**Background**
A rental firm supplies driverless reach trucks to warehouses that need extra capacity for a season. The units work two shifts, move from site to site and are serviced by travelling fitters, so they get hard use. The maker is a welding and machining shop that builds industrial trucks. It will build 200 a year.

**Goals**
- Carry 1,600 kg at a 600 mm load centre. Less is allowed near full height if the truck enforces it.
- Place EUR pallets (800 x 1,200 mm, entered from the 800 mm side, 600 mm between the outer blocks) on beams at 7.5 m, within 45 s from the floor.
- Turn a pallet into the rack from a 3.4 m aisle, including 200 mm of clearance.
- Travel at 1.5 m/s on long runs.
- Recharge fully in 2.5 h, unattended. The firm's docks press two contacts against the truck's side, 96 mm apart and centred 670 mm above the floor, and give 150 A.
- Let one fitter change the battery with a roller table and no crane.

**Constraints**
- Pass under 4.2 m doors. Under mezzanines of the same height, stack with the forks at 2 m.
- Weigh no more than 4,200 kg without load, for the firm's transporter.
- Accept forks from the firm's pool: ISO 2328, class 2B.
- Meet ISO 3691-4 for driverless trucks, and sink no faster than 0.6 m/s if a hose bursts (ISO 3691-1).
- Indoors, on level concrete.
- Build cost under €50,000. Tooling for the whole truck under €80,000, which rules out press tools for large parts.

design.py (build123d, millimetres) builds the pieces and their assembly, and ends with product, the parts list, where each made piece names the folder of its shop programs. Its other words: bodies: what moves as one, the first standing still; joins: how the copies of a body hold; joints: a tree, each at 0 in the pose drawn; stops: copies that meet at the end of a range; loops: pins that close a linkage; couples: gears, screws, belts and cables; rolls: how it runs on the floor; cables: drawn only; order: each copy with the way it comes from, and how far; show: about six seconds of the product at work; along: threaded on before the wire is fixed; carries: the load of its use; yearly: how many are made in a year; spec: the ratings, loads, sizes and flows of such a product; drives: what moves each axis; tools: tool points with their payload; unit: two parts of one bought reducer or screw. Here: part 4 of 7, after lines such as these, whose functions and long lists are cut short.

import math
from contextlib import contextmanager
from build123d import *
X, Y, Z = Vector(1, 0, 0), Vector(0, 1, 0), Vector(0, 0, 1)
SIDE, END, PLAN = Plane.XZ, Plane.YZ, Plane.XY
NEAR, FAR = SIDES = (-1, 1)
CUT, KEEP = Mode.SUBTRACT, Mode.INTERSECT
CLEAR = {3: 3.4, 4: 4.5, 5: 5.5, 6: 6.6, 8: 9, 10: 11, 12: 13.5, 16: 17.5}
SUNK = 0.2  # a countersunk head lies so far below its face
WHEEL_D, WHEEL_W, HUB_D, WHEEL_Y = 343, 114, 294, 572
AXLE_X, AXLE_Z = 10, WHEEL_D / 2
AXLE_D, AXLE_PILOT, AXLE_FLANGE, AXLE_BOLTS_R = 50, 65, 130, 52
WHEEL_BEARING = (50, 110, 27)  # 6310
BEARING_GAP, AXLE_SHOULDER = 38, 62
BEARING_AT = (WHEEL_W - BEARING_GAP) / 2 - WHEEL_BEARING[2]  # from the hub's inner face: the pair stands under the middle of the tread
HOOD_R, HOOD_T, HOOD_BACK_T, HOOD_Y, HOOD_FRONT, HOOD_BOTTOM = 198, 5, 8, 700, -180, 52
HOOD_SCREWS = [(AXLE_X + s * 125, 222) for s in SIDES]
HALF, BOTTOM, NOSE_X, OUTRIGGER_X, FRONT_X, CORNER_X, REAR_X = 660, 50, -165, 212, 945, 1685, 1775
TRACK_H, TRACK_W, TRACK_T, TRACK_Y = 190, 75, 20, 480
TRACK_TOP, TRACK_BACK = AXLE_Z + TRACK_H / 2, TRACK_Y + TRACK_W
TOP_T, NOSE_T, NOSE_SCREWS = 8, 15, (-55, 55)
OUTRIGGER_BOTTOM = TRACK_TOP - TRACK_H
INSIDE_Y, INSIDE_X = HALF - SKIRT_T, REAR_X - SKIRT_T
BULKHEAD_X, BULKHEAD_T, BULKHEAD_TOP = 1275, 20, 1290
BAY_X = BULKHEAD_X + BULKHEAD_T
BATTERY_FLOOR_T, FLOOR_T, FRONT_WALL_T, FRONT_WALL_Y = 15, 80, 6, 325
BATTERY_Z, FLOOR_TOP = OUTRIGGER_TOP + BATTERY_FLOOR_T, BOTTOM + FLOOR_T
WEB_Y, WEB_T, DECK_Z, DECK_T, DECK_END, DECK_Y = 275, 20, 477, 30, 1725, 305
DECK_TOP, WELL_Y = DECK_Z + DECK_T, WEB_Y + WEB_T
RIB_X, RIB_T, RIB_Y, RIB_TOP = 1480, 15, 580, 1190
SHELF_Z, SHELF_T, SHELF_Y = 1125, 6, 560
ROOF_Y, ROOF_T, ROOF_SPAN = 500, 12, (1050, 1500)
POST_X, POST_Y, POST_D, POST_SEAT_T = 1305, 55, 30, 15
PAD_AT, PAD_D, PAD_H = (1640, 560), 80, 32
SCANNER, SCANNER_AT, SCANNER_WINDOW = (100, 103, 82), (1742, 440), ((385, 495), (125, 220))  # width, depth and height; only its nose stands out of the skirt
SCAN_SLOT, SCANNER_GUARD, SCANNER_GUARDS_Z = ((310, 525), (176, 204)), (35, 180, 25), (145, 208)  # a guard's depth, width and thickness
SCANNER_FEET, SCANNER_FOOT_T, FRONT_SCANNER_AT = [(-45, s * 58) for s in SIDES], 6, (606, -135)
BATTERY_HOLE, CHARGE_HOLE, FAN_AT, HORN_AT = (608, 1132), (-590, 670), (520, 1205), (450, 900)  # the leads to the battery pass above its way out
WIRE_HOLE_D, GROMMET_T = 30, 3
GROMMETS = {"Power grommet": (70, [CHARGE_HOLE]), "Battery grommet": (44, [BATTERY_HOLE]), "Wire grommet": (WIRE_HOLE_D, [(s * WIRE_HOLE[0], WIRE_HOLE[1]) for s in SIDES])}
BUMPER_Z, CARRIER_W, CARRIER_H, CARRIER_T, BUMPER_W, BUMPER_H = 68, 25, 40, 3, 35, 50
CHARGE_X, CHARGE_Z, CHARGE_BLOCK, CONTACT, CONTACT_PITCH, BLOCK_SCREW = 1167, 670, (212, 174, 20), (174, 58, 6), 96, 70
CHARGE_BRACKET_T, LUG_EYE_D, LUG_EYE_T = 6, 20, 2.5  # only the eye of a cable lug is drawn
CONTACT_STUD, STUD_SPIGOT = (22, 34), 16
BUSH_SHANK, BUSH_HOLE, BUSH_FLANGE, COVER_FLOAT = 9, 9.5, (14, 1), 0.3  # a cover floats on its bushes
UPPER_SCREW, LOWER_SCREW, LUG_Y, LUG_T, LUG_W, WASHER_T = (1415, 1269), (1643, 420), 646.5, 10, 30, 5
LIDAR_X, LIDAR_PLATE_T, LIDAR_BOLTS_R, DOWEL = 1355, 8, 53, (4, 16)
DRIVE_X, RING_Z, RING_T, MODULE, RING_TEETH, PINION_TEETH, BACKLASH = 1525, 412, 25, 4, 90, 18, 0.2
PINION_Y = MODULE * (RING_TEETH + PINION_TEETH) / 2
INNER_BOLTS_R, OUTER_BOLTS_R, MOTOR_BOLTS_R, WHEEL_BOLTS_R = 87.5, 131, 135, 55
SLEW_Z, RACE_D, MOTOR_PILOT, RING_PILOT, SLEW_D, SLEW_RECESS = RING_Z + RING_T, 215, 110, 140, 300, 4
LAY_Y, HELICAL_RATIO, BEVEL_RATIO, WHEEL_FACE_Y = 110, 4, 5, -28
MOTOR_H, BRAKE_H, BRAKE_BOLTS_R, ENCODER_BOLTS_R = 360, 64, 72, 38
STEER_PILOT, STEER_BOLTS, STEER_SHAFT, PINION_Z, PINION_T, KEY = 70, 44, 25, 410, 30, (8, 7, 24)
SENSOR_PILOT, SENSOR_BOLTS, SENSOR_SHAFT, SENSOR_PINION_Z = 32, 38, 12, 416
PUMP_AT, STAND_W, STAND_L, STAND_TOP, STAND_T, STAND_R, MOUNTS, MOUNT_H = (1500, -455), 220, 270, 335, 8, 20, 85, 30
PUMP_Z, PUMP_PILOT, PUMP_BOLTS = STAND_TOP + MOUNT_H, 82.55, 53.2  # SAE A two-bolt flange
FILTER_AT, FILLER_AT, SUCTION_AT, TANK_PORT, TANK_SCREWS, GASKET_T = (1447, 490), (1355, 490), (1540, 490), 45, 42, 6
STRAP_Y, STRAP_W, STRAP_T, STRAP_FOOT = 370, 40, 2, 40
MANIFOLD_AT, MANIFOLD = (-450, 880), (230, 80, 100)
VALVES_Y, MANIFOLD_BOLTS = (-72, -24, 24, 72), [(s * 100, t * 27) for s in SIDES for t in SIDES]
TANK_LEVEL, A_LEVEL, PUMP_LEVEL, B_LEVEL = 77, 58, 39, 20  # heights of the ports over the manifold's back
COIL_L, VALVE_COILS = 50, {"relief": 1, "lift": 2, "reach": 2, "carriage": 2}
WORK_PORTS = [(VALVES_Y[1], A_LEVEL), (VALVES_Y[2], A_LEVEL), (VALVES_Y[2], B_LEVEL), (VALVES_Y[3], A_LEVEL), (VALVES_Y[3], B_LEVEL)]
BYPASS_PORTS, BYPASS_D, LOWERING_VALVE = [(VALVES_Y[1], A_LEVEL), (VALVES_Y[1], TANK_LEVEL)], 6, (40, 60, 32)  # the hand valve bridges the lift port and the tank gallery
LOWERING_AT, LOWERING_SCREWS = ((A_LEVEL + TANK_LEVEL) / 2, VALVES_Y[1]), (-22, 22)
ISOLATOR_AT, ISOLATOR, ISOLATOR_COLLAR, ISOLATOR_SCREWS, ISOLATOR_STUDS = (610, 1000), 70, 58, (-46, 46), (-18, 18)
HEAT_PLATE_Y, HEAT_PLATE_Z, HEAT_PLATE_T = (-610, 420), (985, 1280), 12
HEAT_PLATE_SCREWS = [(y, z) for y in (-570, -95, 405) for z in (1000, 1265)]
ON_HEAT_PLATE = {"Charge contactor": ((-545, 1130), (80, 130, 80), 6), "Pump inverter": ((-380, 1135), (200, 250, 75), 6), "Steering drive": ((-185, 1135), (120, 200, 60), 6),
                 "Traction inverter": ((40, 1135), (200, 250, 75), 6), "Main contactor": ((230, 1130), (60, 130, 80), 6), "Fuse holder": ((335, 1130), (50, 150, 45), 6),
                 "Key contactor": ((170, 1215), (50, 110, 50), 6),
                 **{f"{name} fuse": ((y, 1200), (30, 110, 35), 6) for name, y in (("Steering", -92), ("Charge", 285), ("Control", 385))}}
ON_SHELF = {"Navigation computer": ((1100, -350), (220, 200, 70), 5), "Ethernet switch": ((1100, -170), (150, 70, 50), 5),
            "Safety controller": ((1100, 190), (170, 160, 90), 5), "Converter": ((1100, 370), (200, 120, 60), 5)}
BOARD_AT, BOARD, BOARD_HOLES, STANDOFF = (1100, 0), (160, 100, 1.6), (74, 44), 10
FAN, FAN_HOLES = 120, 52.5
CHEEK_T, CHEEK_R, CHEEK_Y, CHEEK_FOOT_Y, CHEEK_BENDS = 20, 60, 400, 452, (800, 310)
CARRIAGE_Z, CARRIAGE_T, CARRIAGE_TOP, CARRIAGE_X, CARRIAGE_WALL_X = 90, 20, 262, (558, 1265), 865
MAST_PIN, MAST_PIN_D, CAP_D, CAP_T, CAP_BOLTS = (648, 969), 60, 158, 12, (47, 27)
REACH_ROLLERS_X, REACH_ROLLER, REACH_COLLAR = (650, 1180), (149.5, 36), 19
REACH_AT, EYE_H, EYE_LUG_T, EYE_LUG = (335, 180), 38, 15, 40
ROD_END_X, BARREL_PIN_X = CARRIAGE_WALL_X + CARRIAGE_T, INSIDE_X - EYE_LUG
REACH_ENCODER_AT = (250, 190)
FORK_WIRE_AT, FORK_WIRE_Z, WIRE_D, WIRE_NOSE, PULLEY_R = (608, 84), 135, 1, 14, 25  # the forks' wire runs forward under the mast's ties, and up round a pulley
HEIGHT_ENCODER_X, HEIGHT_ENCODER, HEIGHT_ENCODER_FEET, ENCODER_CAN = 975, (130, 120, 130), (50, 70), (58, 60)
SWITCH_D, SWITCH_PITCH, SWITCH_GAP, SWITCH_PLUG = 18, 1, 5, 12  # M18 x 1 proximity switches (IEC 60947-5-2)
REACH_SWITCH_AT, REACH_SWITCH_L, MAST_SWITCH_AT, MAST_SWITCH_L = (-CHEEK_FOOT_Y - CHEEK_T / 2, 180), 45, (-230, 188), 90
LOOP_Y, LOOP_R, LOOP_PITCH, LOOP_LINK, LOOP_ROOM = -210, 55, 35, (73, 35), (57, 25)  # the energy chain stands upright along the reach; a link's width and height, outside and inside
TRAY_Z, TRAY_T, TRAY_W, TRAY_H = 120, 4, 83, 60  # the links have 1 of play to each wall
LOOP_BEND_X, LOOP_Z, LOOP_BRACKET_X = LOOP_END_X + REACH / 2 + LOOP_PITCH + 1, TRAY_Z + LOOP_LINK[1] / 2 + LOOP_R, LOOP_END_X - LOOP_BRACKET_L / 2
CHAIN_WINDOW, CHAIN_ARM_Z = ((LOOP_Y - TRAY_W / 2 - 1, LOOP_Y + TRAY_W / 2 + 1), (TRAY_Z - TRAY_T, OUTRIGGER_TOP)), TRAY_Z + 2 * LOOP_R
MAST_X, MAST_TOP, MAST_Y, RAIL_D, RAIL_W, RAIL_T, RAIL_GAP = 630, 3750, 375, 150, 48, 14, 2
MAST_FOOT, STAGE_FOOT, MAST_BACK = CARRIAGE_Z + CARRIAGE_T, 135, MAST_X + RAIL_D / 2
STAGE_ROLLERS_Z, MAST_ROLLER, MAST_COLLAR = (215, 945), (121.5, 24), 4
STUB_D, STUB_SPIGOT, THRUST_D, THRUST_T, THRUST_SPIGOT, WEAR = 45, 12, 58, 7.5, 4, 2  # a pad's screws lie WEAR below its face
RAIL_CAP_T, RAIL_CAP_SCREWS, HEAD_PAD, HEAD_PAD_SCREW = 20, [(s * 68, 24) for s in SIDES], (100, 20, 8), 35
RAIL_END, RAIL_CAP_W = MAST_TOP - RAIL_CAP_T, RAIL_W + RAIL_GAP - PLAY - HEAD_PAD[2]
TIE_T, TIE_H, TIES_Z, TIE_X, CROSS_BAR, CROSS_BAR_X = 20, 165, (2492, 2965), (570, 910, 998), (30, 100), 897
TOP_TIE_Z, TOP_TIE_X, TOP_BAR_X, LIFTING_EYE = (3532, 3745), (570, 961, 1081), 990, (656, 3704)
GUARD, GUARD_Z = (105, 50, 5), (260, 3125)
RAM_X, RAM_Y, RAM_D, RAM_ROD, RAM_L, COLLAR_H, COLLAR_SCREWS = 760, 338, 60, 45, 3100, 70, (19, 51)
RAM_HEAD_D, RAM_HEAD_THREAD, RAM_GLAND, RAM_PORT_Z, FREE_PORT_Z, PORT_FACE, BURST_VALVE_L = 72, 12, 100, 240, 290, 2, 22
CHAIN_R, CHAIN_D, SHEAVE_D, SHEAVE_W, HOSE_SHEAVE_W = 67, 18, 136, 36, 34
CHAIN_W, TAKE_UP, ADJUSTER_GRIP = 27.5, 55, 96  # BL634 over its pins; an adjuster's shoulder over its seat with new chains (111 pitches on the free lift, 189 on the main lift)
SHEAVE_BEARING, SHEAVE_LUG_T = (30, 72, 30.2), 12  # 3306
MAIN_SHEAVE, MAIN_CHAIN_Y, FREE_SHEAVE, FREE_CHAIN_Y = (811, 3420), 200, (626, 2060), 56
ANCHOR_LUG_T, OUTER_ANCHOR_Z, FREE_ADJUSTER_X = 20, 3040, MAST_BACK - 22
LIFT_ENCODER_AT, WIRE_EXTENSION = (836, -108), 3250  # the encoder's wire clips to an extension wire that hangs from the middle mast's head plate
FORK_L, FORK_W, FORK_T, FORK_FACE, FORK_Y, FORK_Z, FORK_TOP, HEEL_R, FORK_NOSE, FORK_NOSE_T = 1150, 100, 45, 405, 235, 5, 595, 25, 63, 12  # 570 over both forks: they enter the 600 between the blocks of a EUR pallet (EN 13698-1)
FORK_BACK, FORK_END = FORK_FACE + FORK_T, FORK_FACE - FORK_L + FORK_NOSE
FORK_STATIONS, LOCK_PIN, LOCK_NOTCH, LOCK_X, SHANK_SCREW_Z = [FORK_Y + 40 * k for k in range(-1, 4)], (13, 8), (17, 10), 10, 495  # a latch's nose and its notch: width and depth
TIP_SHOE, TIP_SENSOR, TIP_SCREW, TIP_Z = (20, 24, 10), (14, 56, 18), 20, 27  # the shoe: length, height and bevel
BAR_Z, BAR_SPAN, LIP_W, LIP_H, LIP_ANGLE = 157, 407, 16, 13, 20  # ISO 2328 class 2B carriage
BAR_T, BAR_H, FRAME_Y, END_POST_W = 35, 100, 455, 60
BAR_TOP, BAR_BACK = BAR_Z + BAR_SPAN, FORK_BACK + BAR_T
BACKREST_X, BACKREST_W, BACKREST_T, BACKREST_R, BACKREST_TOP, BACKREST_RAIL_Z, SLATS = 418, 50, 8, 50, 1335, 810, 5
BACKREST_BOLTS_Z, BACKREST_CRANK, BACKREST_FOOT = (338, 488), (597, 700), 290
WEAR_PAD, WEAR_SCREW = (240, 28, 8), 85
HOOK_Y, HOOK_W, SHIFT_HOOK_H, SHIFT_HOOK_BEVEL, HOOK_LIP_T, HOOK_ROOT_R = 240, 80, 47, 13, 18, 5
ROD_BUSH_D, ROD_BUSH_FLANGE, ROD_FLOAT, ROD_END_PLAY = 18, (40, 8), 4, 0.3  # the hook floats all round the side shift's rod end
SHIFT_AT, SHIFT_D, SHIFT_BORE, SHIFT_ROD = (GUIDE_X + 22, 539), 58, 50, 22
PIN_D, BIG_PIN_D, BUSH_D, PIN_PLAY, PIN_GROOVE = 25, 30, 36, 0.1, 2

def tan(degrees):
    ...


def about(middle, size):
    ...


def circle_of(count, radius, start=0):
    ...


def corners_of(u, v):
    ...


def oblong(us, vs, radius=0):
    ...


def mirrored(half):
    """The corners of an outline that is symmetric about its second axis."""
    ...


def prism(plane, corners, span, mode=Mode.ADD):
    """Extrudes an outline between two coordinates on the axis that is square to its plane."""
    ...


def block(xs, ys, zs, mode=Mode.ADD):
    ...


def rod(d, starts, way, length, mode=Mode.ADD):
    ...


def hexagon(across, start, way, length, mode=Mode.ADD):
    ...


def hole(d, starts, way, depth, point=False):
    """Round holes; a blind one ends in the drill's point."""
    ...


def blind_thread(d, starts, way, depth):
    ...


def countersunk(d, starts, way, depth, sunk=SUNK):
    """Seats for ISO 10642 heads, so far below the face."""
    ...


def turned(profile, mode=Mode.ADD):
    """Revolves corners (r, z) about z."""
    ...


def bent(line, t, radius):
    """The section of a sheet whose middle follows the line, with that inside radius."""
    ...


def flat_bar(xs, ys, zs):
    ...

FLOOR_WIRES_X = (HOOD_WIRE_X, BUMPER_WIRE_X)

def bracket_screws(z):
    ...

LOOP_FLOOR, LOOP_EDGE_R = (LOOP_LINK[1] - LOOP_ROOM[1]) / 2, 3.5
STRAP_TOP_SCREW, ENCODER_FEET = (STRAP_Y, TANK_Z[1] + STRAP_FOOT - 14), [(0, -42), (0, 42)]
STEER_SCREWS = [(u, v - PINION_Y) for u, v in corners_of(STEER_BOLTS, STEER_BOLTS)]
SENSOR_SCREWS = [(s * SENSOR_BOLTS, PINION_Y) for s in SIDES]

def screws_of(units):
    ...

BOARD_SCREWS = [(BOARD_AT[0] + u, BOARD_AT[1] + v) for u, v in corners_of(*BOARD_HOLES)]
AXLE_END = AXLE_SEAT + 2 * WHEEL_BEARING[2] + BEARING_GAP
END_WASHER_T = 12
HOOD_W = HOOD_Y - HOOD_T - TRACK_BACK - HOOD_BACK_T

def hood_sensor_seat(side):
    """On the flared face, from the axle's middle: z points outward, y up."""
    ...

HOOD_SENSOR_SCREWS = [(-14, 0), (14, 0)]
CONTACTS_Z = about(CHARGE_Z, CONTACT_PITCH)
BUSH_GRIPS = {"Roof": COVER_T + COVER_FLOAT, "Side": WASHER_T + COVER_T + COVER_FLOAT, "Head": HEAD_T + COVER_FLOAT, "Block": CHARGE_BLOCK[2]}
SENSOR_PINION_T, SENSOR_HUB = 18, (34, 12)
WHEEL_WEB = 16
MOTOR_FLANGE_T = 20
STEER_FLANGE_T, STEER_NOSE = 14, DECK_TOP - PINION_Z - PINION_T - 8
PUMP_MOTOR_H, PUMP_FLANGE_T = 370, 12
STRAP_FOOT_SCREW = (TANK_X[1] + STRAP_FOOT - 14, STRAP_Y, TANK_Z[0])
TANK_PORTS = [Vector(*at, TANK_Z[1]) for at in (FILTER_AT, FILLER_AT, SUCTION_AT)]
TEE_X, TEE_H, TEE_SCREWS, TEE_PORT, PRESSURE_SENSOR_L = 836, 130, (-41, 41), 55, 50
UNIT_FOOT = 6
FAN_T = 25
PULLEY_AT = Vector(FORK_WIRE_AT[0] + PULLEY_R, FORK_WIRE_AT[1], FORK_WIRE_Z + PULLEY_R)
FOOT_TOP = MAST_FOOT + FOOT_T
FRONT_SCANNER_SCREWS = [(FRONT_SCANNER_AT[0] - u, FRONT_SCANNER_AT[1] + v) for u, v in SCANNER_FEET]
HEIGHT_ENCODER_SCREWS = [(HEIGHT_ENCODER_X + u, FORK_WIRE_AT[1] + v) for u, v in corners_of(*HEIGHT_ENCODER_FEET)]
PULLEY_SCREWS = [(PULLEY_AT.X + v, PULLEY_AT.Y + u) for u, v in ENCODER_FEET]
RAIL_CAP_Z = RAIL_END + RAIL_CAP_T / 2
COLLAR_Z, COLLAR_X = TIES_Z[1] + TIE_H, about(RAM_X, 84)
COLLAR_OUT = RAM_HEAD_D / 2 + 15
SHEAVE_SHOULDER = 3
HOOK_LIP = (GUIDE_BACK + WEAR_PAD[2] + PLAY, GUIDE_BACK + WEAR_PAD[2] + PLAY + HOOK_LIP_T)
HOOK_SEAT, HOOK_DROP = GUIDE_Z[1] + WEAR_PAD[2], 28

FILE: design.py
def make_wear_pad(size=WEAR_PAD, screw=WEAR_SCREW):
    with BuildPart() as part:
        length, width, t = size
        block(about(0, length), about(0, width), (0, t))
        countersunk(5, [(s * screw, 0, t) for s in SIDES], -Z, t, WEAR)
    return part.part


BAR_SECTION = [(0, 0), (LIP_W, 0), (LIP_W + LIP_H * tan(LIP_ANGLE), -LIP_H), (BAR_T, -LIP_H), (BAR_T, -BAR_H), (0, -BAR_H)]


def make_fork_bar():
    """ISO 2328 class 2 carriage bar; its origin is the front edge of its lip."""
    with BuildPart() as part:
        prism(SIDE, BAR_SECTION, about(0, 2 * FRAME_Y))
        for s in SIDES:
            blind_thread(12, [(BAR_T / 2, s * FRAME_Y, BACKREST_BOLTS_Z[1] - BAR_TOP)], Y * -s, 27)
            for y in FORK_STATIONS:
                block((0, BAR_T), about(s * y, LOCK_NOTCH[0]), (-LOCK_NOTCH[1], 0), CUT)  # for the latches of these forks and the pool's
    return part.part


def make_end_post():
    with BuildPart() as part:
        block((FORK_BACK, BAR_BACK), about(0, END_POST_W), (BAR_Z + BAR_H, BAR_TOP - BAR_H))
        hole(12, [(FORK_BACK + BAR_T / 2, -END_POST_W / 2, BACKREST_BOLTS_Z[0])], Y, END_POST_W)
    return part.part


def make_shift_hook():
    """Hangs the fork frame on a bar of the tilt frame; z = 0 is the face that slides."""
    with BuildPart() as part:
        prism(SIDE, [(BAR_BACK, 0), (HOOK_LIP[0], 0, HOOK_ROOT_R), (HOOK_LIP[0], -HOOK_DROP), (HOOK_LIP[1], -HOOK_DROP), (HOOK_LIP[1], SHIFT_HOOK_H), (BAR_BACK, SHIFT_HOOK_H)], about(0, HOOK_W))
        chamfer(part.edges().filter_by(Axis.Y).group_by(Axis.Z)[-1], SHIFT_HOOK_BEVEL)
        hole(ROD_BUSH_D + 2 * ROD_FLOAT, [(SHIFT_AT[0], -HOOK_W / 2, SHIFT_AT[1] - HOOK_SEAT)], Y, HOOK_W)
    return part.part


def make_fork():
    with BuildPart() as part:
        middle_x, middle_z = FORK_FACE + FORK_T / 2, FORK_Z + FORK_T / 2
        prism(SIDE, bent([(FORK_END, middle_z), (middle_x, middle_z), (middle_x, FORK_TOP)], FORK_T, HEEL_R), about(0, FORK_W))
        blind_thread(4, [(FORK_END, s * TIP_SCREW, TIP_Z) for s in SIDES], X, 13)
        for s in SIDES:
            blind_thread(4, [(x, s * FORK_W / 2, middle_z) for x in DUCT_SCREWS], Y * -s, 9)  # on the neutral line
            blind_thread(6, [(middle_x, s * FORK_W / 2, SHANK_SCREW_Z)], Y * -s, 12)
    return part.part


def make_fork_nose():
    """Overhangs and guards the sensor in the fork's tip."""
    with BuildPart() as part:
        tip, top = FORK_FACE - FORK_L, FORK_Z + FORK_T
        prism(PLAN, [(FORK_END, -FORK_W / 2), (FORK_END, FORK_W / 2), (FORK_END - TIP_SHOE[0], FORK_W / 2), (tip, 28, 14), (tip, -28, 14), (FORK_END - TIP_SHOE[0], -FORK_W / 2)], (top - FORK_NOSE_T, top))
    return part.part


def make_tip_shoe():
    """A bevelled skid with two cheeks: boards and blocks meet it, and not the sensor that lies back between them."""
    with BuildPart() as part:
        (length, height, bevel), (_, width, sensor_h) = TIP_SHOE, TIP_SENSOR
        front, sill = FORK_END - length, TIP_Z - sensor_h / 2 - 1
        prism(END, mirrored([(FORK_W / 2, FORK_Z), (FORK_W / 2, FORK_Z + height), (width / 2 + 2, FORK_Z + height), (width / 2 + 2, sill)]), (front, FORK_END))
        chamfer(part.edges().filter_by(Axis.Y).group_by(Axis.Z)[0].sort_by(Axis.X)[0], bevel)
    return part.part


def make_tip_sensor():
    with BuildPart() as part:
        depth, width, height = TIP_SENSOR
        block((FORK_END - depth, FORK_END), about(0, width), about(TIP_Z, height))
        hole(14, [(FORK_END - depth, 0, TIP_Z)], X, 1)
        hole(CLEAR[4], [(FORK_END, s * TIP_SCREW, TIP_Z) for s in SIDES], -X, depth)
    return part.part


DUCT, DUCT_X, DUCT_SCREWS, DUCT_CABLE = (10, 20, 1.5), (FORK_END + 25, FORK_FACE - 45), (-600, -150, 300), 5.2  # the cable lies over the screws


def make_fork_duct():
    """Carries the tip sensor's cable; it is screwed on once the fork has been hardened."""
    with BuildPart() as part:
        width, height, wall = DUCT
        prism(END, oblong(about(0, width), about(0, height), 2), DUCT_X)
        prism(END, oblong(about(0, width - 2 * wall), about(0, height - 2 * wall), 0.5), DUCT_X, CUT)
        hole(CLEAR[4], [(x, -width / 2, 0) for x in DUCT_SCREWS], Y, width)
    return part.part


def make_duct_grommet():
    """Its flange lies on the duct's end at z = 0; x points up."""
    with BuildPart() as part:
        width, height, wall = DUCT
        prism(PLAN, oblong(about(0, height), about(0, width), 2), (0, GROMMET_T))
        prism(PLAN, oblong(about(0, height - 2 * wall + 0.08), about(0, width - 2 * wall + 0.08), 0.6), (-10, 0))
        hole(5.2, [(DUCT_CABLE, 0, -10)], Z, 10 + GROMMET_T)
    return part.part


HOOK_SLOT, HOOK_CLAW, HOOK_BEVEL = LIP_W + 0.6, LIP_H - 1, 16


def make_fork_hook():
    """ISO 2328 class 2 hook; its origin is the front edge of the lip that it sits on."""
    with BuildPart() as part:
        top = FORK_TOP - BAR_TOP
        prism(SIDE, [(0, 0), (HOOK_SLOT, 0), (HOOK_SLOT + HOOK_CLAW * tan(LIP_ANGLE), -HOOK_CLAW), (BAR_T, -HOOK_CLAW), (BAR_T, top - HOOK_BEVEL), (BAR_T - HOOK_BEVEL, top), (0, top)], about(0, FORK_W))
        hole(16, [(LOCK_X, 0, 0)], Z, top)
    return part.part


def make_fork_lock():
    """A latch on the upper hook, whose top is z = 0. Its spring holds the nose in a notch of the fork bar; the knob draws it up under the threaded body."""
    with BuildPart() as part:  # body, pin and knob are drawn as one
        (d, deep), lip = LOCK_PIN, BAR_TOP - FORK_TOP
        turned([(0, lip - deep), (d / 2 - 1, lip - deep), (d / 2, lip - deep + 1), (d / 2, lip + 3), (4, lip + 3), (4, lip + 12), (8, lip + 12), (8, 0), (5, 0), (5, 14), (10, 18), (10, 28, 3), (0, 28)])
        hexagon(19, (0, 0, 0), Z, 6)
    return part.part


def backrest_line():
    y, top = FRAME_Y + BACKREST_T / 2, BACKREST_TOP - BACKREST_T / 2
    return [(-y, BACKREST_FOOT), (-y, top), (y, top), (y, BACKREST_FOOT)]


def make_backrest_bow():
    with BuildPart() as part:
        prism(END, bent(backrest_line(), BACKREST_T, BACKREST_R), (BACKREST_X - 1, BAR_BACK + 10))
        low, high = BACKREST_CRANK
        front, rear = BACKREST_X + 24, BACKREST_X + BACKREST_W
        prism(SIDE, [(front, BACKREST_FOOT - 1), (front + BACKREST_W + 2, BACKREST_FOOT - 1), (front + BACKREST_W + 2, low), (rear, high), (rear, BACKREST_TOP + 1), (BACKREST_X, BACKREST_TOP + 1), (BACKREST_X, high - 10), (front, low - 10)],
              about(0, 2 * HALF), KEEP)
        hole(CLEAR[12], [(FORK_BACK + BAR_T / 2, -HALF, z) for z in BACKREST_BOLTS_Z], Y, 2 * HALF)
    return part.part


def make_backrest_rail():
    return flat_bar((BACKREST_X, BACKREST_X + BACKREST_W), about(0, 2 * FRAME_Y), (BACKREST_RAIL_Z - BACKREST_T, BACKREST_RAIL_Z))


def make_backrest_slat():
    return flat_bar((BACKREST_X, BACKREST_X + BACKREST_W), about(0, BACKREST_T), (BACKREST_RAIL_Z, BACKREST_TOP - BACKREST_T))


# ======================================================================== standard parts

# head across and high; ISO 4017 across its flats
HEADS = {"ISO4762": {3: (5.5, 3), 4: (7, 4), 5: (8.5, 5), 6: (10, 6), 8: (13, 8), 10: (16, 10), 12: (18, 12), 16: (24, 16)},
         "ISO4017": {8: (13, 5.3), 10: (16, 6.4), 12: (18, 7.5), 16: (24, 10)}, "ISO7380": {4: (7.6, 2.2), 5: (9.5, 2.75), 6: (10.5, 3.3), 8: (14, 4.4)}}
NUTS = {4: (7, 3.2), 8: (13, 6.8), 16: (24, 14.8)}


def make_screw(name):
    standard, size = name.split()
    d, length = map(float, size.lstrip("M").split("x"))
    with BuildPart() as part:
        rod(d, [(0, 0, -length)], Z, length)
        across, high = HEADS.get(standard, {}).get(d, (0, 0))
        if standard == "ISO4017":
            hexagon(across, (0, 0, 0), Z, high)
            return part.part
        if standard == "ISO10642":
            turned([(0, 0), (1.12 * d, 0), (d / 2, -0.62 * d), (0, -0.62 * d)])
        elif standard == "ISO4762":
            rod(across, [(0, 0, 0)], Z, high)
        elif high:
            turned([(0, 0), (across / 2, 0), (across / 2, 0.15 * high), (0.42 * across, 0.55 * high), (0.22 * across, high), (0, high)])
        hexagon(d * (0.8 if standard == "ISO4762" else 0.5), (0, 0, high), -Z, 0.45 * d, CUT)
    return part.part


def make_nut(d):
    with BuildPart() as part:
        hexagon(NUTS[d][0], (0, 0, 0), Z, NUTS[d][1])
        hole(d, [(0, 0, 0)], Z, NUTS[d][1])
    return part.part


def make_dowel():
    with BuildPart() as part:
        r, length = DOWEL[0] / 2, DOWEL[1]
        turned([(0, 0), (r - 0.4, 0), (r, 0.4), (r, length - 0.4), (r - 0.4, length), (0, length)])
    return part.part


# ======================================================================== where each copy sits, in the order of assembly

PLACES, BODIES, JOINS, STEPS, IDLERS = {}, {"chassis": []}, [], [[]], []
HERE = Location()


def at(point, z=Z, x=None):
    return Location(Plane(tuple(point), x_dir=x, z_dir=z))


def handed(side, x, y, z, axis=Z):
    """The far copy stands as drawn; the near one is turned half round."""
    return Pos(x, side * y, z) * (HERE if side == FAR else Rot(*(axis * 180)))


def hand(side):
    return "Near" if side == NEAR else "Far"


def copy_of(name, body, place):
    PLACES.setdefault(name, []).append(place)
    BODIES.setdefault(body, []).append(f"{name}-{len(PLACES[name])}")
    return BODIES[body][-1]


def step(copies, way, travel):
    """way is where the copies come from, or their moves from their place outward."""
    STEPS[-1].append({"put": copies, **({"path": way} if isinstance(way, list) else {"from": way, "travel": travel})})


def fit(name, body, place, way=Z, travel=100, **joins):
    """Puts one copy in, and joins it: weld=[...], press=[...] and so on."""
    copy = copy_of(name, body, place)
    step([copy], way, travel)
    JOINS.extend([copy, other, kind] for kind, others in joins.items() for other in others)
    return copy


def fit_unit(parts, way=Z, travel=100):
    """Puts in the parts (name, body, place) of a bought unit together."""
    copies = [copy_of(*part) for part in parts]
    step(copies, way, travel)
    return copies


def fasten(name, body, points, out, then=None):
    """Screws or nuts whose heads face out; then is the rest of the way out of a narrow place."""
    # steel screws are class 10.9 on the wheels, drive and mast, and all screws in metal go in with thread locker; washers and locker are left out
    length = float(name.rpartition("x")[2]) if "x" in name.split()[-1] else 20
    step([copy_of(name, body, at(p, out)) for p in points], [out * (length + 25), then] if then else out, length + 5)


def fasten_cover(kind, screw, seats, out):
    step([copy_of(f"{kind} bush", "chassis", at(p, out)) for p in seats], out, 15)
    fasten(screw, "chassis", [Vector(p) + out * (BUSH_GRIPS[kind] + BUSH_FLANGE[1]) for p in seats], out)


def lock_pin(body, groove, out, d, then=None):
    fasten("Set screw M6x12", body, [Vector(groove) + out * (d / 2 - PIN_GROOVE + 12)], out, then)


@contextmanager
def group(name, way=Z, travel=100):
    STEPS.append([])
    yield
    steps = STEPS.pop()
    STEPS[-1].append({"group": name, "steps": steps})
    step(["@" + name], way, travel)


def idler(body, on, middle):
    """A roller or sheave that turns about y."""
    IDLERS.append({"name": body, "type": "hinge", "on": on, "moves": body, "at": middle, "axis": Y})
    return body


def weld_stubs(kind, body, plate, side, y, spots):
    for x, z in spots:
        fit(f"{kind} stub", body, at((x, side * y, z), Y * side), Y * side, 30, weld=[plate])


def fit_rollers(kind, body, side, y, spots):
    collar, (_, width) = (REACH_COLLAR, REACH_ROLLER) if kind == "Reach" else (MAST_COLLAR, MAST_ROLLER)
    out = Y * side
    for k, (x, z) in enumerate(spots):
        seat = Vector(x, side * (y + collar), z)
        roller = idler(f"{body} {hand(side).lower()} roller {k + 1}", body, seat + out * (width / 2))
        fit_unit([(f"{kind} roller inner ring", body, at(seat, out)), (f"{kind} roller", roller, at(seat, out))], out, 45)
        fit_thrust_pad(body, seat + out * width, out)


def fit_thrust_pad(body, seat, out):
    # shims behind the pads and rollers of graded diameters take up what the welded frames stray; only the nominal size is drawn
    fit("Thrust pad", body, at(seat, out), out, 15)
    fasten("Countersunk screw M8x25", body, [seat + out * (THRUST_T - WEAR)], out)


def fit_end_washer(body, seat, out):
    fit("End washer", body, at(seat, out), out, 30)
    fasten("Hex bolt M10x30", body, [Vector(seat) + out * END_WASHER_T], out)


def fit_position_switch(name, body, target_x, wall_x, spot, way, nut_way=X):
    """Screwed through a wall until it stands before its target, and locked from behind."""
    fit(name, body, at((target_x + SWITCH_GAP, *spot), X), way, 85)
    fit("Switch nut", body, at((wall_x, *spot), X), nut_way, 35)


def fit_chain_anchor(name, body, seat, grip, then=None):
    """Each chain has an adjuster at one end, which is set between a nut above and two below. It takes up 40 and lets out 20, more than the two pitches by which a worn chain is shortened."""
    if name == "Chain adjuster":
        with group(f"chain adjuster {len(PLACES.get(name, [])) + 1}", Z, ADJUSTER_GRIP + 20):
            fit(name, body, Pos(seat) * Pos(0, 0, TAKE_UP))
            step([copy_of("Nut M16", body, Pos(seat))], -Z, ADJUSTER_GRIP + 40)
    else:
        fit(name, body, Pos(seat), Z, grip + 40)
    for k in range(2):
        fasten("Nut M16", body, [Vector(seat) - Z * (grip + k * NUTS[16][1])], -Z, then)


def fit_sheave(name, on, seat, out):
    """A chain sheave with its bearing, and the spacers that keep it off its neighbours."""
    body = idler(name, on, seat + out * (SHEAVE_W / 2))
    sheave = fit("Chain sheave", body, at(seat, out), out)
    _, outer = fit_unit([("Sheave bearing inner ring", on, at(seat + out * SHEAVE_SHOULDER, out)), ("Sheave bearing outer ring", body, at(seat + out * SHEAVE_SHOULDER, out))], out, 40)
    JOINS.append([outer, sheave, "press"])
    for face, way in ((SHEAVE_SHOULDER, -out), (SHEAVE_SHOULDER + SHEAVE_BEARING[2], out)):
        fit("Sheave spacer", on, at(seat + out * face, way), way, 15)


def bumper_places():
    """Each run of the bumper, and the way in which it faces."""
    runs = [("rear", at((REAR_X, HALF - REAR_X + CORNER_X, BUMPER_Z), Z, -Y), X)]
    for s in SIDES:
        runs += [("corner", at((CORNER_X, s * HALF, BUMPER_Z), Z * s, X - Y * s), (X + Y * s).normalized()), ("side", at((OUTRIGGER_X, s * HALF, BUMPER_Z), Z * s, X), Y * s)]
    return runs


EYE_LUGS_Z = about(REACH_AT[1], EYE_H + 1 + EYE_LUG_T)
CONTACT_Y = -HALF + CONTACT[2]
BRACKET_Y = CONTACT_Y + CHARGE_BLOCK[2]
STUD_END_Y, OUTRIGGER_MIDDLE = CONTACT_Y + CONTACT_STUD[1], (INSIDE_Y + TRACK_BACK) / 2


def weld_chassis():
    """MAG fillet welds; the frame is blasted and powder coated as one."""
    c, carriers = "chassis", []
    bulkhead = fit("Bulkhead", c, HERE)
    webs = [fit("Deck web", c, Pos(0, s * (WEB_Y + WEB_T / 2), 0), X, 50, weld=[bulkhead]) for s in SIDES]
    fit("Drive deck", c, Pos(DRIVE_X, 0, DECK_TOP), weld=[bulkhead, *webs])
    tank_shelf = fit("Tank shelf", c, HERE, Y, 300, weld=[bulkhead, webs[1]])
    skirts, tops, ribs, floors = [], [], [], []
    for s, web in zip(SIDES, webs):
        floors.append(fit("Floor plate", c, handed(s, 0, WELL_Y, BOTTOM + FLOOR_T / 2, X), Y * s, 400, weld=[bulkhead, web]))
        track = fit("Reach channel", c, handed(s, AXLE_X, TRACK_BACK, AXLE_Z, X), -X, weld=[bulkhead])
        skirts.append(fit(f"{hand(s)} skirt", c, HERE, (X + Y * s).normalized(), 200, weld=[bulkhead, floors[-1], web, *skirts]))
        fit("Outrigger end", c, Pos(0, s * OUTRIGGER_MIDDLE, 0), Z, 220, weld=[track, skirts[-1]])
        fit("Outrigger floor", c, Pos(0, s * OUTRIGGER_MIDDLE, 0), -Z, 50, weld=[track, skirts[-1], bulkhead])
        tops.append(fit("Outrigger top", c, Pos(0, s * (INSIDE_Y + TRACK_Y + 10) / 2, 0), weld=[track, skirts[-1], bulkhead]))
        ribs.append(fit("Rib", c, handed(s, RIB_X, HALF, 0), Z, 250, weld=[floors[-1], skirts[-1]]))
        lug_y = s * (LUG_Y - LUG_T / 2)
        fit("Upper cover lug", c, Pos(0, lug_y, UPPER_SCREW[1]), X, 30, weld=[bulkhead])
        fit("Lower cover lug", c, Pos(0, lug_y, LOWER_SCREW[1]), X, 30, weld=[ribs[-1]])
        for z in SCANNER_GUARDS_Z:
            fit("Scanner guard", c, Pos(REAR_X, s * SCANNER_AT[1], z), X, 30, weld=[skirts[-1]])
    for z in EYE_LUGS_Z:
        fit("Eye lug", c, Pos(BARREL_PIN_X, REACH_AT[0], z) * Rot(0, 0, 180), [Y * 10, Z * 500], weld=[skirts[1], webs[1]])
    JOINS.append([tank_shelf, ribs[1], "weld"])
    fit("Pump stand", c, Pos(*PUMP_AT, 0), Z, 300, weld=[floors[0]])
    fit("Chain tray", c, HERE, -X, 80, weld=[bulkhead])
    floor = fit("Battery floor", c, HERE, weld=[bulkhead, *tops])
    fit("Battery stop", c, HERE, weld=[floor])
    wall = fit("Front wall", c, HERE, weld=[floor])
    shelf = fit("Shelf", c, HERE, Z, 250, weld=[bulkhead, wall])
    fit("Charge bracket", c, Pos(0, BRACKET_Y, 0), -X, 30, weld=[bulkhead])
    for s in SIDES:
        fit("Roof rail", c, Pos(0, s * ROOF_Y, 0), weld=[shelf, bulkhead])
    seat = fit("Post seat", c, HERE, weld=[bulkhead])
    for s in SIDES:
        fit("Lidar post", c, Pos(POST_X, s * POST_Y, BULKHEAD_TOP + POST_SEAT_T), weld=[seat])
    for run, place, out in bumper_places():
        carriers.append(fit(f"{run.title()} bumper carrier", c, place, out, 40, weld=skirts if run == "rear" else [skirts[out.Y > 0]]))
    return carriers


def fit_load_wheels():
    for s in SIDES:
        c, out, wheel = "chassis", Y * s, f"{hand(s).lower()} wheel"
        axis = lambda y: at((AXLE_X, s * y, AXLE_Z), out, X)
        fit("Stub axle", c, axis(TRACK_BACK), out, 30)
        fasten("Countersunk screw M10x35", c, [(AXLE_X + u, s * (TRACK_BACK - TRACK_T + SUNK), AXLE_Z + v) for u, v in circle_of(6, AXLE_BOLTS_R)], -out)
        with group(wheel, out, 130):
            hub = fit("Wheel hub", wheel, axis(WHEEL_Y))
            band, tyre = fit_unit([("Tyre band", wheel, axis(WHEEL_Y)), ("Load tyre", wheel, axis(WHEEL_Y))], out, 130)
            JOINS.extend([[tyre, band, "glue"], [band, hub, "press"]])  # the tread is bonded to its band
            for y, way in ((WHEEL_Y + BEARING_AT, -out), (WHEEL_Y + BEARING_AT + WHEEL_BEARING[2] + BEARING_GAP, out)):
                if way == out:
                    fit("Bearing spacer", c, axis(y - BEARING_GAP), out, 70)
                _, outer = fit_unit([("Wheel bearing inner ring", c, axis(y)), ("Wheel bearing outer ring", wheel, axis(y))], way, 60)
                JOINS.append([outer, hub, "press"])
        fit_end_washer(c, (AXLE_X, s * (TRACK_BACK + AXLE_END), AXLE_Z), out)
        with group(f"{hand(s).lower()} hood", [out * 4, Z * 330]):
            band = fit("Hood band", c, Pos(AXLE_X, s * (HOOD_Y - HOOD_T - HOOD_W / 2), AXLE_Z))
            fit("Hood back", c, Pos(AXLE_X, s * (TRACK_BACK + HOOD_BACK_T / 2), AXLE_Z), -out, 30, weld=[band])
            fit(f"{hand(s)} hood side", c, Pos(AXLE_X, 0, AXLE_Z), out, 30, weld=[band])
        fasten("Countersunk screw M8x30", c, [(x, s * (TRACK_BACK - TRACK_T + SUNK), z) for x, z in HOOD_SCREWS], -out)
        seat = Plane(Pos(AXLE_X, 0, AXLE_Z) * Location(hood_sensor_seat(s)))
        fit("Hood sensor", c, Location(seat), seat.z_dir, 30)
        fasten("Button screw M4x16", c, [seat.from_local_coords((u, v, 10)) for u, v in HOOD_SENSOR_SCREWS], seat.z_dir)
        fit("Anti-tip pad", c, at((PAD_AT[0], s * PAD_AT[1], BOTTOM), -Z), -Z, 15)
        fasten("Cap screw M12x35", c, [(PAD_AT[0], s * PAD_AT[1], BOTTOM - PAD_H + 16)], -Z)


UNIT_X = BAY_X + HEAT_PLATE_T


def fit_controls():
    c = "chassis"
    for name, (_, spots) in GROMMETS.items():
        for spot in spots:
            fit(name, c, at((BULKHEAD_X, *spot), X), -X, 30, snap=["Bulkhead-1"])
    fit("Window liner", c, HERE, -X, 30, glue=["Bulkhead-1"])
    for k, s in enumerate(SIDES):
        for x in FLOOR_WIRES_X:
            fit("Floor grommet", c, Pos(x, s * OUTRIGGER_MIDDLE, OUTRIGGER_BOTTOM), -Z, 40, snap=[f"Outrigger floor-{k + 1}"])
    fit("Energy chain", "chain bend", Pos(LOOP_BEND_X, LOOP_Y, LOOP_Z), -X, 1600)
    fit("Fixed chain bracket", c, Pos(LOOP_BRACKET_X, LOOP_Y, TRAY_Z), -X, 1200)
    fasten("Countersunk screw M5x10", c, bracket_screws(TRAY_Z + LOOP_FLOOR - SUNK), Z)
    fit_position_switch("Reach switch", c, CARRIAGE_X[1], BAY_X, REACH_SWITCH_AT, -X)
    with group("heat plate", [Y * 45, X * 500]):
        fit("Heat plate", c, HERE)
        for name, (middle, size, _) in ON_HEAT_PLATE.items():
            fit(name, c, at((UNIT_X, *middle), X, Y), X, 30)
            fasten("Cap screw M6x16", c, [(UNIT_X + UNIT_FOOT, y, z) for y, z in screws_of([(middle, size, 0)])], X)
    fasten("Cap screw M8x25", c, [(UNIT_X, y, z) for y, z in HEAT_PLATE_SCREWS], X)
    fit("Fan", c, at((BAY_X, *FAN_AT), X, Y), X, 40)
    fasten("Cap screw M4x35", c, [(BAY_X + FAN_T, FAN_AT[0] + u, FAN_AT[1] + v) for u, v in corners_of(FAN_HOLES, FAN_HOLES)], X)
    fit("Horn", c, at((BAY_X, *HORN_AT), X, Y), X, 40)
    fasten("Cap screw M8x16", c, [(BAY_X + 3, *HORN_AT)], X)
    fit("Isolator", c, at((BAY_X, *ISOLATOR_AT), X, Y), X, 40)
    fasten("Cap screw M6x16", c, [(BAY_X + UNIT_FOOT, ISOLATOR_AT[0], ISOLATOR_AT[1] + v) for v in ISOLATOR_SCREWS], X)
    for name, (middle, size, _) in ON_SHELF.items():
        fit(name, c, Pos(*middle, SHELF_Z), Z, 350)
        fasten("Cap screw M5x12", c, [(x, y, SHELF_Z + UNIT_FOOT) for x, y in screws_of([(middle, size, 0)])], Z)
    step([copy_of("Standoff", c, Pos(x, y, SHELF_Z)) for x, y in BOARD_SCREWS], Z, 20)
    fit("Valve board", c, Pos(*BOARD_AT, SHELF_Z + STANDOFF), Z, 350)
    fasten("Cap screw M3x6", c, [(x, y, SHELF_Z + STANDOFF + BOARD[2]) for x, y in BOARD_SCREWS], Z)
    fit("Draw-wire encoder", c, at((BULKHEAD_X, *REACH_ENCODER_AT), -X, -Y), -X, 400)
    fasten("Cap screw M5x16", c, [(BULKHEAD_X - 5, REACH_ENCODER_AT[0] + u, REACH_ENCODER_AT[1] + v) for u, v in ENCODER_FEET], -X)
    with group("charging contacts", -Y, 60):
        fit("Charge block", c, Pos(CHARGE_X, CONTACT_Y, CHARGE_Z))
        for z in CONTACTS_Z:
            with group(f"charging plate at {z:g}", -Y, 50):
                contact = fit("Charge contact", c, Pos(CHARGE_X, -HALF, z))
                fit("Contact stud", c, at((CHARGE_X, CONTACT_Y, z), Y), Y, 20, solder=[contact])
            fasten("Countersunk screw M5x16", c, [(CHARGE_X + s * BLOCK_SCREW, SUNK - HALF, z) for s in SIDES], -Y)
            fit("Cable lug", c, at((CHARGE_X, STUD_END_Y, z), Y), Y, 20)
            fasten("Hex bolt M8x16", c, [(CHARGE_X, STUD_END_Y + LUG_EYE_T, z)], Y)
    fasten_cover("Block", "Button screw M6x30", [(CHARGE_X + s * BLOCK_SCREW, BRACKET_Y, CHARGE_Z) for s in SIDES], -Y)


def on_deck(spots, height=0):
    return [(DRIVE_X + u, v, DECK_TOP + height) for u, v in spots]


def fit_drive():
    c, axis, across = "chassis", Pos(DRIVE_X, 0, 0), at((DRIVE_X, 0, AXLE_Z), Y, X)
    sensor = Pos(DRIVE_X, PINION_Y, SENSOR_PINION_Z) * Rot(0, 0, -90)
    fit_unit([("Steering encoder", c, Pos(DRIVE_X, PINION_Y, DECK_TOP)), ("Encoder shaft", "sensor pinion", sensor)], Z, 110)
    fasten("Cap screw M6x16", c, on_deck(SENSOR_SCREWS, 6), Z)
    fit("Sensor pinion", "sensor pinion", sensor, -Z, 60)
    fasten("Set screw M5x10", "sensor pinion", [(DRIVE_X + SENSOR_SHAFT / 2 - 1 + 10, PINION_Y, SENSOR_PINION_Z + SENSOR_PINION_T + SENSOR_HUB[1] / 2)], X)
    with group("drive unit", -Z, 500):
        fit_unit([("Gearbox case", "drive unit", axis), ("Gearbox input", "traction rotor", axis), ("Gearbox lay shaft", "lay shaft", Pos(DRIVE_X, LAY_Y, 0)), ("Gearbox output", "drive wheel", across)])
        rim, tyre = fit_unit([("Drive wheel rim", "drive wheel", across), ("Drive tyre", "drive wheel", across * Pos(0, 0, -WHEEL_W / 2))], -Y, 200)
        JOINS.append([tyre, rim, "glue"])  # the tread is bonded to the rim
        fasten("Hex bolt M12x30", "drive wheel", [(DRIVE_X + u, WHEEL_FACE_Y - WHEEL_WEB, AXLE_Z - v) for u, v in circle_of(5, WHEEL_BOLTS_R)], -Y)
        fit("Ring gear", "drive unit", Pos(DRIVE_X, 0, RING_Z), Z, 50)
        fit_unit([("Slewing inner ring", "drive unit", Pos(DRIVE_X, 0, SLEW_Z)), ("Slewing outer ring", c, Pos(DRIVE_X, 0, SLEW_Z))], Z, 30)
        fasten("Cap screw M10x65", "drive unit", [(DRIVE_X + u, v, DECK_Z - 16) for u, v in circle_of(8, INNER_BOLTS_R)], Z)
    fasten("Cap screw M12x55", c, on_deck(circle_of(8, OUTER_BOLTS_R, 22.5)), Z)
    pinion = Pos(DRIVE_X, -PINION_Y, PINION_Z) * Rot(0, 0, 90)
    fit_unit([("Steering motor", c, Pos(DRIVE_X, -PINION_Y, DECK_TOP)), ("Steering shaft", "steering pinion", pinion)], Z, 120)
    fasten("Cap screw M8x35", c, on_deck(STEER_SCREWS, STEER_FLANGE_T), Z)
    fit("Steering pinion", "steering pinion", pinion, -Z, 60)
    fit_end_washer("steering pinion", (DRIVE_X, -PINION_Y, PINION_Z), -Z)
    fit_unit([("Traction stator", c, Pos(DRIVE_X, 0, DECK_TOP)), ("Traction rotor", "traction rotor", Pos(DRIVE_X, 0, DECK_TOP))], Z, 120)
    fasten("Cap screw M10x40", c, on_deck(circle_of(4, MOTOR_BOLTS_R, 45), MOTOR_FLANGE_T), Z)
    top = Pos(DRIVE_X, 0, DECK_TOP + MOTOR_H)
    fit_unit([("Brake", c, top), ("Brake disc", "traction rotor", top)], Z, 100)
    fasten("Cap screw M8x80", c, on_deck(circle_of(3, BRAKE_BOLTS_R), MOTOR_H + BRAKE_H), Z)
    fit("Motor encoder", c, top * Pos(0, 0, BRAKE_H), Z, 40)
    fasten("Cap screw M4x12", c, on_deck([(0, s * ENCODER_BOLTS_R) for s in SIDES], MOTOR_H + BRAKE_H + 4), Z)


def on_manifold(level, y, z=0):
    return Vector(BAY_X + level, MANIFOLD_AT[0] + y, MANIFOLD_AT[1] + z)

def fit_hydraulics():
    c, (length, height, depth) = "chassis", MANIFOLD
    mounts = [Vector(PUMP_AT[0] + u, PUMP_AT[1] + v, STAND_TOP) for u, v in corners_of(MOUNTS, MOUNTS)]
    step([copy_of("Rubber mount", c, Pos(p)) for p in mounts], Z, 30)
    with group("pump unit", Z, 220):
        fit("Pump motor", c, Pos(*PUMP_AT, PUMP_Z))
        fit("Gear pump", c, Pos(*PUMP_AT, PUMP_Z), -Z, 50)
        fasten("Cap screw M10x30", c, [(PUMP_AT[0], PUMP_AT[1] + s * PUMP_BOLTS, PUMP_Z - PUMP_FLANGE_T) for s in SIDES], -Z)
    fasten("Cap screw M8x25", c, [p + Z * (MOUNT_H + 16) for p in mounts], Z)
    with group("valve block", X, 400):
        fit("Manifold", c, Pos(on_manifold(0, 0)))
        step([copy_of("Relief valve" if name == "relief" else "Cartridge valve", c, at(on_manifold(depth, y), X, -Z)) for name, y in zip(VALVE_COILS, VALVES_Y)], X, 100)
        step([copy_of("Supply fitting", c, at(on_manifold(level, length / 2), Y, Z)) for level in (PUMP_LEVEL, TANK_LEVEL)], Y, 20)
        step([copy_of("Gallery plug", c, at(on_manifold(level, -length / 2), -Y)) for level in (PUMP_LEVEL, TANK_LEVEL)], -Y, 20)
        step([copy_of("Work fitting", c, at(on_manifold(level, y, -height / 2), -Z)) for y, level in WORK_PORTS], -Z, 20)
        seat = on_manifold(*LOWERING_AT, height / 2)
        fit("Lowering valve", c, Pos(seat), Z, 20)
        fasten("Cap screw M6x45", c, [seat + Y * v + Z * LOWERING_VALVE[2] for v in LOWERING_SCREWS], Z)
    fasten("Cap screw M8x120", c, [on_manifold(depth, u, v) for u, v in MANIFOLD_BOLTS], X)
    with group("tank", [X * 45, Z * 120, X * 500]):
        tank = fit("Tank", c, HERE)
        for name, port in zip(("Return filter", "Filler cap", "Suction strainer"), TANK_PORTS):
            nuts = [port + Y * (s * TANK_SCREWS) for s in SIDES]
            for p in nuts:
                fit("Tank well nut", c, Pos(p), Z, 25, snap=[tank])
            fit("Tank gasket", c, Pos(port - Z * (GASKET_T - WASHER_T) / 2), Z, 10)  # drawn free; the nuts' flanges let it be squeezed by a sixth
            fit(name, c, Pos(port + Z * WASHER_T), Z, 450)
            fasten("Button screw M5x25", c, [p + Z * (WASHER_T + 5) for p in nuts], Z)
    fit("Tank strap", c, HERE, (X + Z).normalized(), 100)
    fasten("Cap screw M8x16", c, [(BAY_X + STRAP_T, *STRAP_TOP_SCREW)], X)
    fasten("Cap screw M8x16", c, [Vector(STRAP_FOOT_SCREW) + Z * STRAP_T], Z)
    for s in SIDES:
        fit("Safety scanner", c, Pos(SCANNER_AT[0], s * SCANNER_AT[1], FLOOR_TOP), [-X * 32, Z * 300])
        fasten("Cap screw M6x16", c, [(SCANNER_AT[0] + u, s * SCANNER_AT[1] + v, FLOOR_TOP + SCANNER_FOOT_T) for u, v in SCANNER_FEET], Z)


def fit_reach():
    c, r = "chassis", "reach carriage"
    place = at((BARREL_PIN_X, *REACH_AT), -X, -Y)
    fit_unit([("Reach barrel", c, place), ("Reach rod", r, place)], -X, 600)
    fit("Cylinder pin", c, at((BARREL_PIN_X, REACH_AT[0], EYE_LUGS_Z[1] + EYE_LUG_T / 2), -Z), Z, 75)
    lock_pin(c, (BARREL_PIN_X, REACH_AT[0], EYE_LUGS_Z[1]), Y, PIN_D, Z * 500)
    with group(r, -X, 1500):
        floor = fit("Carriage floor", r, HERE)
        wall = fit("Carriage wall", r, HERE, weld=[floor])
        fit("Chain arm", r, HERE, X, 30, weld=[wall])
        spots, y = [(x, AXLE_Z) for x in REACH_ROLLERS_X], CHEEK_FOOT_Y + CHEEK_T
        for s in SIDES:
            weld_stubs("Reach", r, fit(f"{hand(s)} cheek", r, HERE, Y * s, 60, weld=[floor, wall]), s, y, spots)
        for s in SIDES:
            fit_rollers("Reach", r, s, y, spots)
        fit("Moving chain bracket", r, Pos(LOOP_BRACKET_X, LOOP_Y, CHAIN_ARM_Z))
        fasten("Countersunk screw M5x10", r, bracket_screws(CHAIN_ARM_Z + LOOP_FLOOR - SUNK), Z)
        fit("Safety scanner", r, Pos(*FRONT_SCANNER_AT, MAST_FOOT) * Rot(0, 0, 180))
        fasten("Cap screw M6x16", r, [(u, v, MAST_FOOT + SCANNER_FOOT_T) for u, v in FRONT_SCANNER_SCREWS], Z)
        fit("Height encoder", r, Pos(HEIGHT_ENCODER_X, FORK_WIRE_AT[1], MAST_FOOT))
        fasten("Cap screw M6x16", r, [(u, v, MAST_FOOT + UNIT_FOOT) for u, v in HEIGHT_ENCODER_SCREWS], Z)
        fit_unit([("Pulley bracket", r, Pos(PULLEY_AT)), ("Wire pulley", idler("wire pulley", r, PULLEY_AT), at(PULLEY_AT, Y))])
        fasten("Cap screw M5x16", r, [(u, v, MAST_FOOT + 5) for u, v in PULLEY_SCREWS], Z)
    fasten("Hex bolt M16x50", r, [(CARRIAGE_WALL_X, *REACH_AT)], -X)
    for s in SIDES:
        fit("Nose plate", c, handed(s, NOSE_X, TRACK_BACK, AXLE_Z, X), -X, 30)
        fasten("Countersunk screw M10x35", c, [(NOSE_X - NOSE_T + SUNK, s * (TRACK_BACK - TRACK_T / 2), AXLE_Z + z) for z in NOSE_SCREWS], -X)


def rail_place(side, y):
    return handed(-side, MAST_X, -y, 0)


def fit_rail_caps(body, y):
    """Once the next stage is in."""
    for s in SIDES:
        place, inward, seat = rail_place(s, y), Y * -s, Vector(MAST_X, s * (y - RAIL_CAP_W), RAIL_CAP_Z)
        with group(f"{body} {hand(s).lower()} rail cap", Z, 60):
            fit("Rail cap", body, place)
            fit("Head pad", body, at(seat, inward, X), inward, 20)
            fasten("Countersunk screw M5x16", body, [seat + inward * (HEAD_PAD[2] - WEAR) + X * (k * HEAD_PAD_SCREW) for k in SIDES], inward)
        fasten("Button screw M8x35", body, [(place * Pos(u, v, MAST_TOP)).position for u, v in RAIL_CAP_SCREWS], Z)


def fit_burst_valve(name, body, x, y, z, outside):
    fit(name, body, at((x + outside / 2 - PORT_FACE, y, z), X), X, 20)


def fit_outer_mast():
    r = "reach carriage"
    foot = fit("Mast foot", r, HERE)
    rails = [fit("Outer rail", r, rail_place(s, MAST_Y), -X, 50, weld=[foot]) for s in SIDES]
    tie_y, ties = MAST_Y + TIE_T / 2, []
    for s, rail in zip(SIDES, rails):
        out = Y * s
        guard = fit("Ram guard", r, handed(s, MAST_BACK + GUARD[0], MAST_Y, sum(GUARD_Z) / 2, X), X, 50, weld=[rail])
        names = ["Beacon tie plate" if s == NEAR else "Tie plate", "Tie plate"]
        ties.append([fit(name, r, Pos(0, s * tie_y, z), out, 30, weld=[rail, guard]) for name, z in zip(names, TIES_Z)] + [fit("Top tie plate", r, Pos(0, s * tie_y, 0), out, 30, weld=[rail])])
        fit("Guard bar", r, Pos(0, s * tie_y, 0), out, 30, weld=[rail])
        fit("Rail strap", r, Pos(0, s * (MAST_Y + 6), 0), out, 30, weld=[rail])
        fit("Ram collar", r, handed(s, RAM_X, RAM_Y, COLLAR_Z), X, 120, weld=[ties[-1][1]])
        fit("Mast boss", r, at((MAST_PIN[0], s * MAST_Y, MAST_PIN[1]), out), out, 30, weld=[rail])
    bars = [fit("Cross bar", r, Pos(x, 0, z), X, 150, weld=pair) for (x, z), pair in zip([(CROSS_BAR_X, z) for z in TIES_Z] + [(TOP_BAR_X, TOP_TIE_Z[0])], zip(*ties))]
    for s in SIDES:
        fit("Anchor lug", r, Pos(MAIN_SHEAVE[0] + CHAIN_R, s * MAIN_CHAIN_Y, OUTER_ANCHOR_Z) * Rot(0, 0, 180), -X, 30, weld=[bars[1]])
    for s in SIDES:
        base = Pos(RAM_X, s * RAM_Y, FOOT_TOP)
        fit_unit([("Main ram barrel", r, base), ("Main ram rod", "middle mast", base)], Z, MAST_TOP)
        fasten("Hex bolt M10x25", r, [(RAM_X, s * (RAM_Y + COLLAR_OUT), COLLAR_Z + z) for z in COLLAR_SCREWS], Y * s)
        fit_burst_valve("Main burst valve", r, RAM_X, s * RAM_Y, RAM_PORT_Z, RAM_D)
        fit_chain_anchor("Chain adjuster", r, (MAIN_SHEAVE[0] + CHAIN_R, s * MAIN_CHAIN_Y, OUTER_ANCHOR_Z), ANCHOR_LUG_T, -Z * 60)
    fit("Tee block", r, Pos(TEE_X, 0, FOOT_TOP), Z, 60)
    fasten("Cap screw M6x25", r, [(TEE_X, y, FOOT_TOP + 10) for y in TEE_SCREWS], Z)
    fit("Pressure sensor", r, at((TEE_X, 30, FOOT_TOP + TEE_PORT), Y), Y, 20)
    fit("Draw-wire encoder", r, Pos(*LIFT_ENCODER_AT, FOOT_TOP), Z, 30)
    fasten("Cap screw M5x16", r, [(LIFT_ENCODER_AT[0] + u, LIFT_ENCODER_AT[1] + v, FOOT_TOP + 5) for u, v in ENCODER_FEET], Z)


STAGE_SPOTS = [(MAST_X, z) for z in STAGE_ROLLERS_Z]
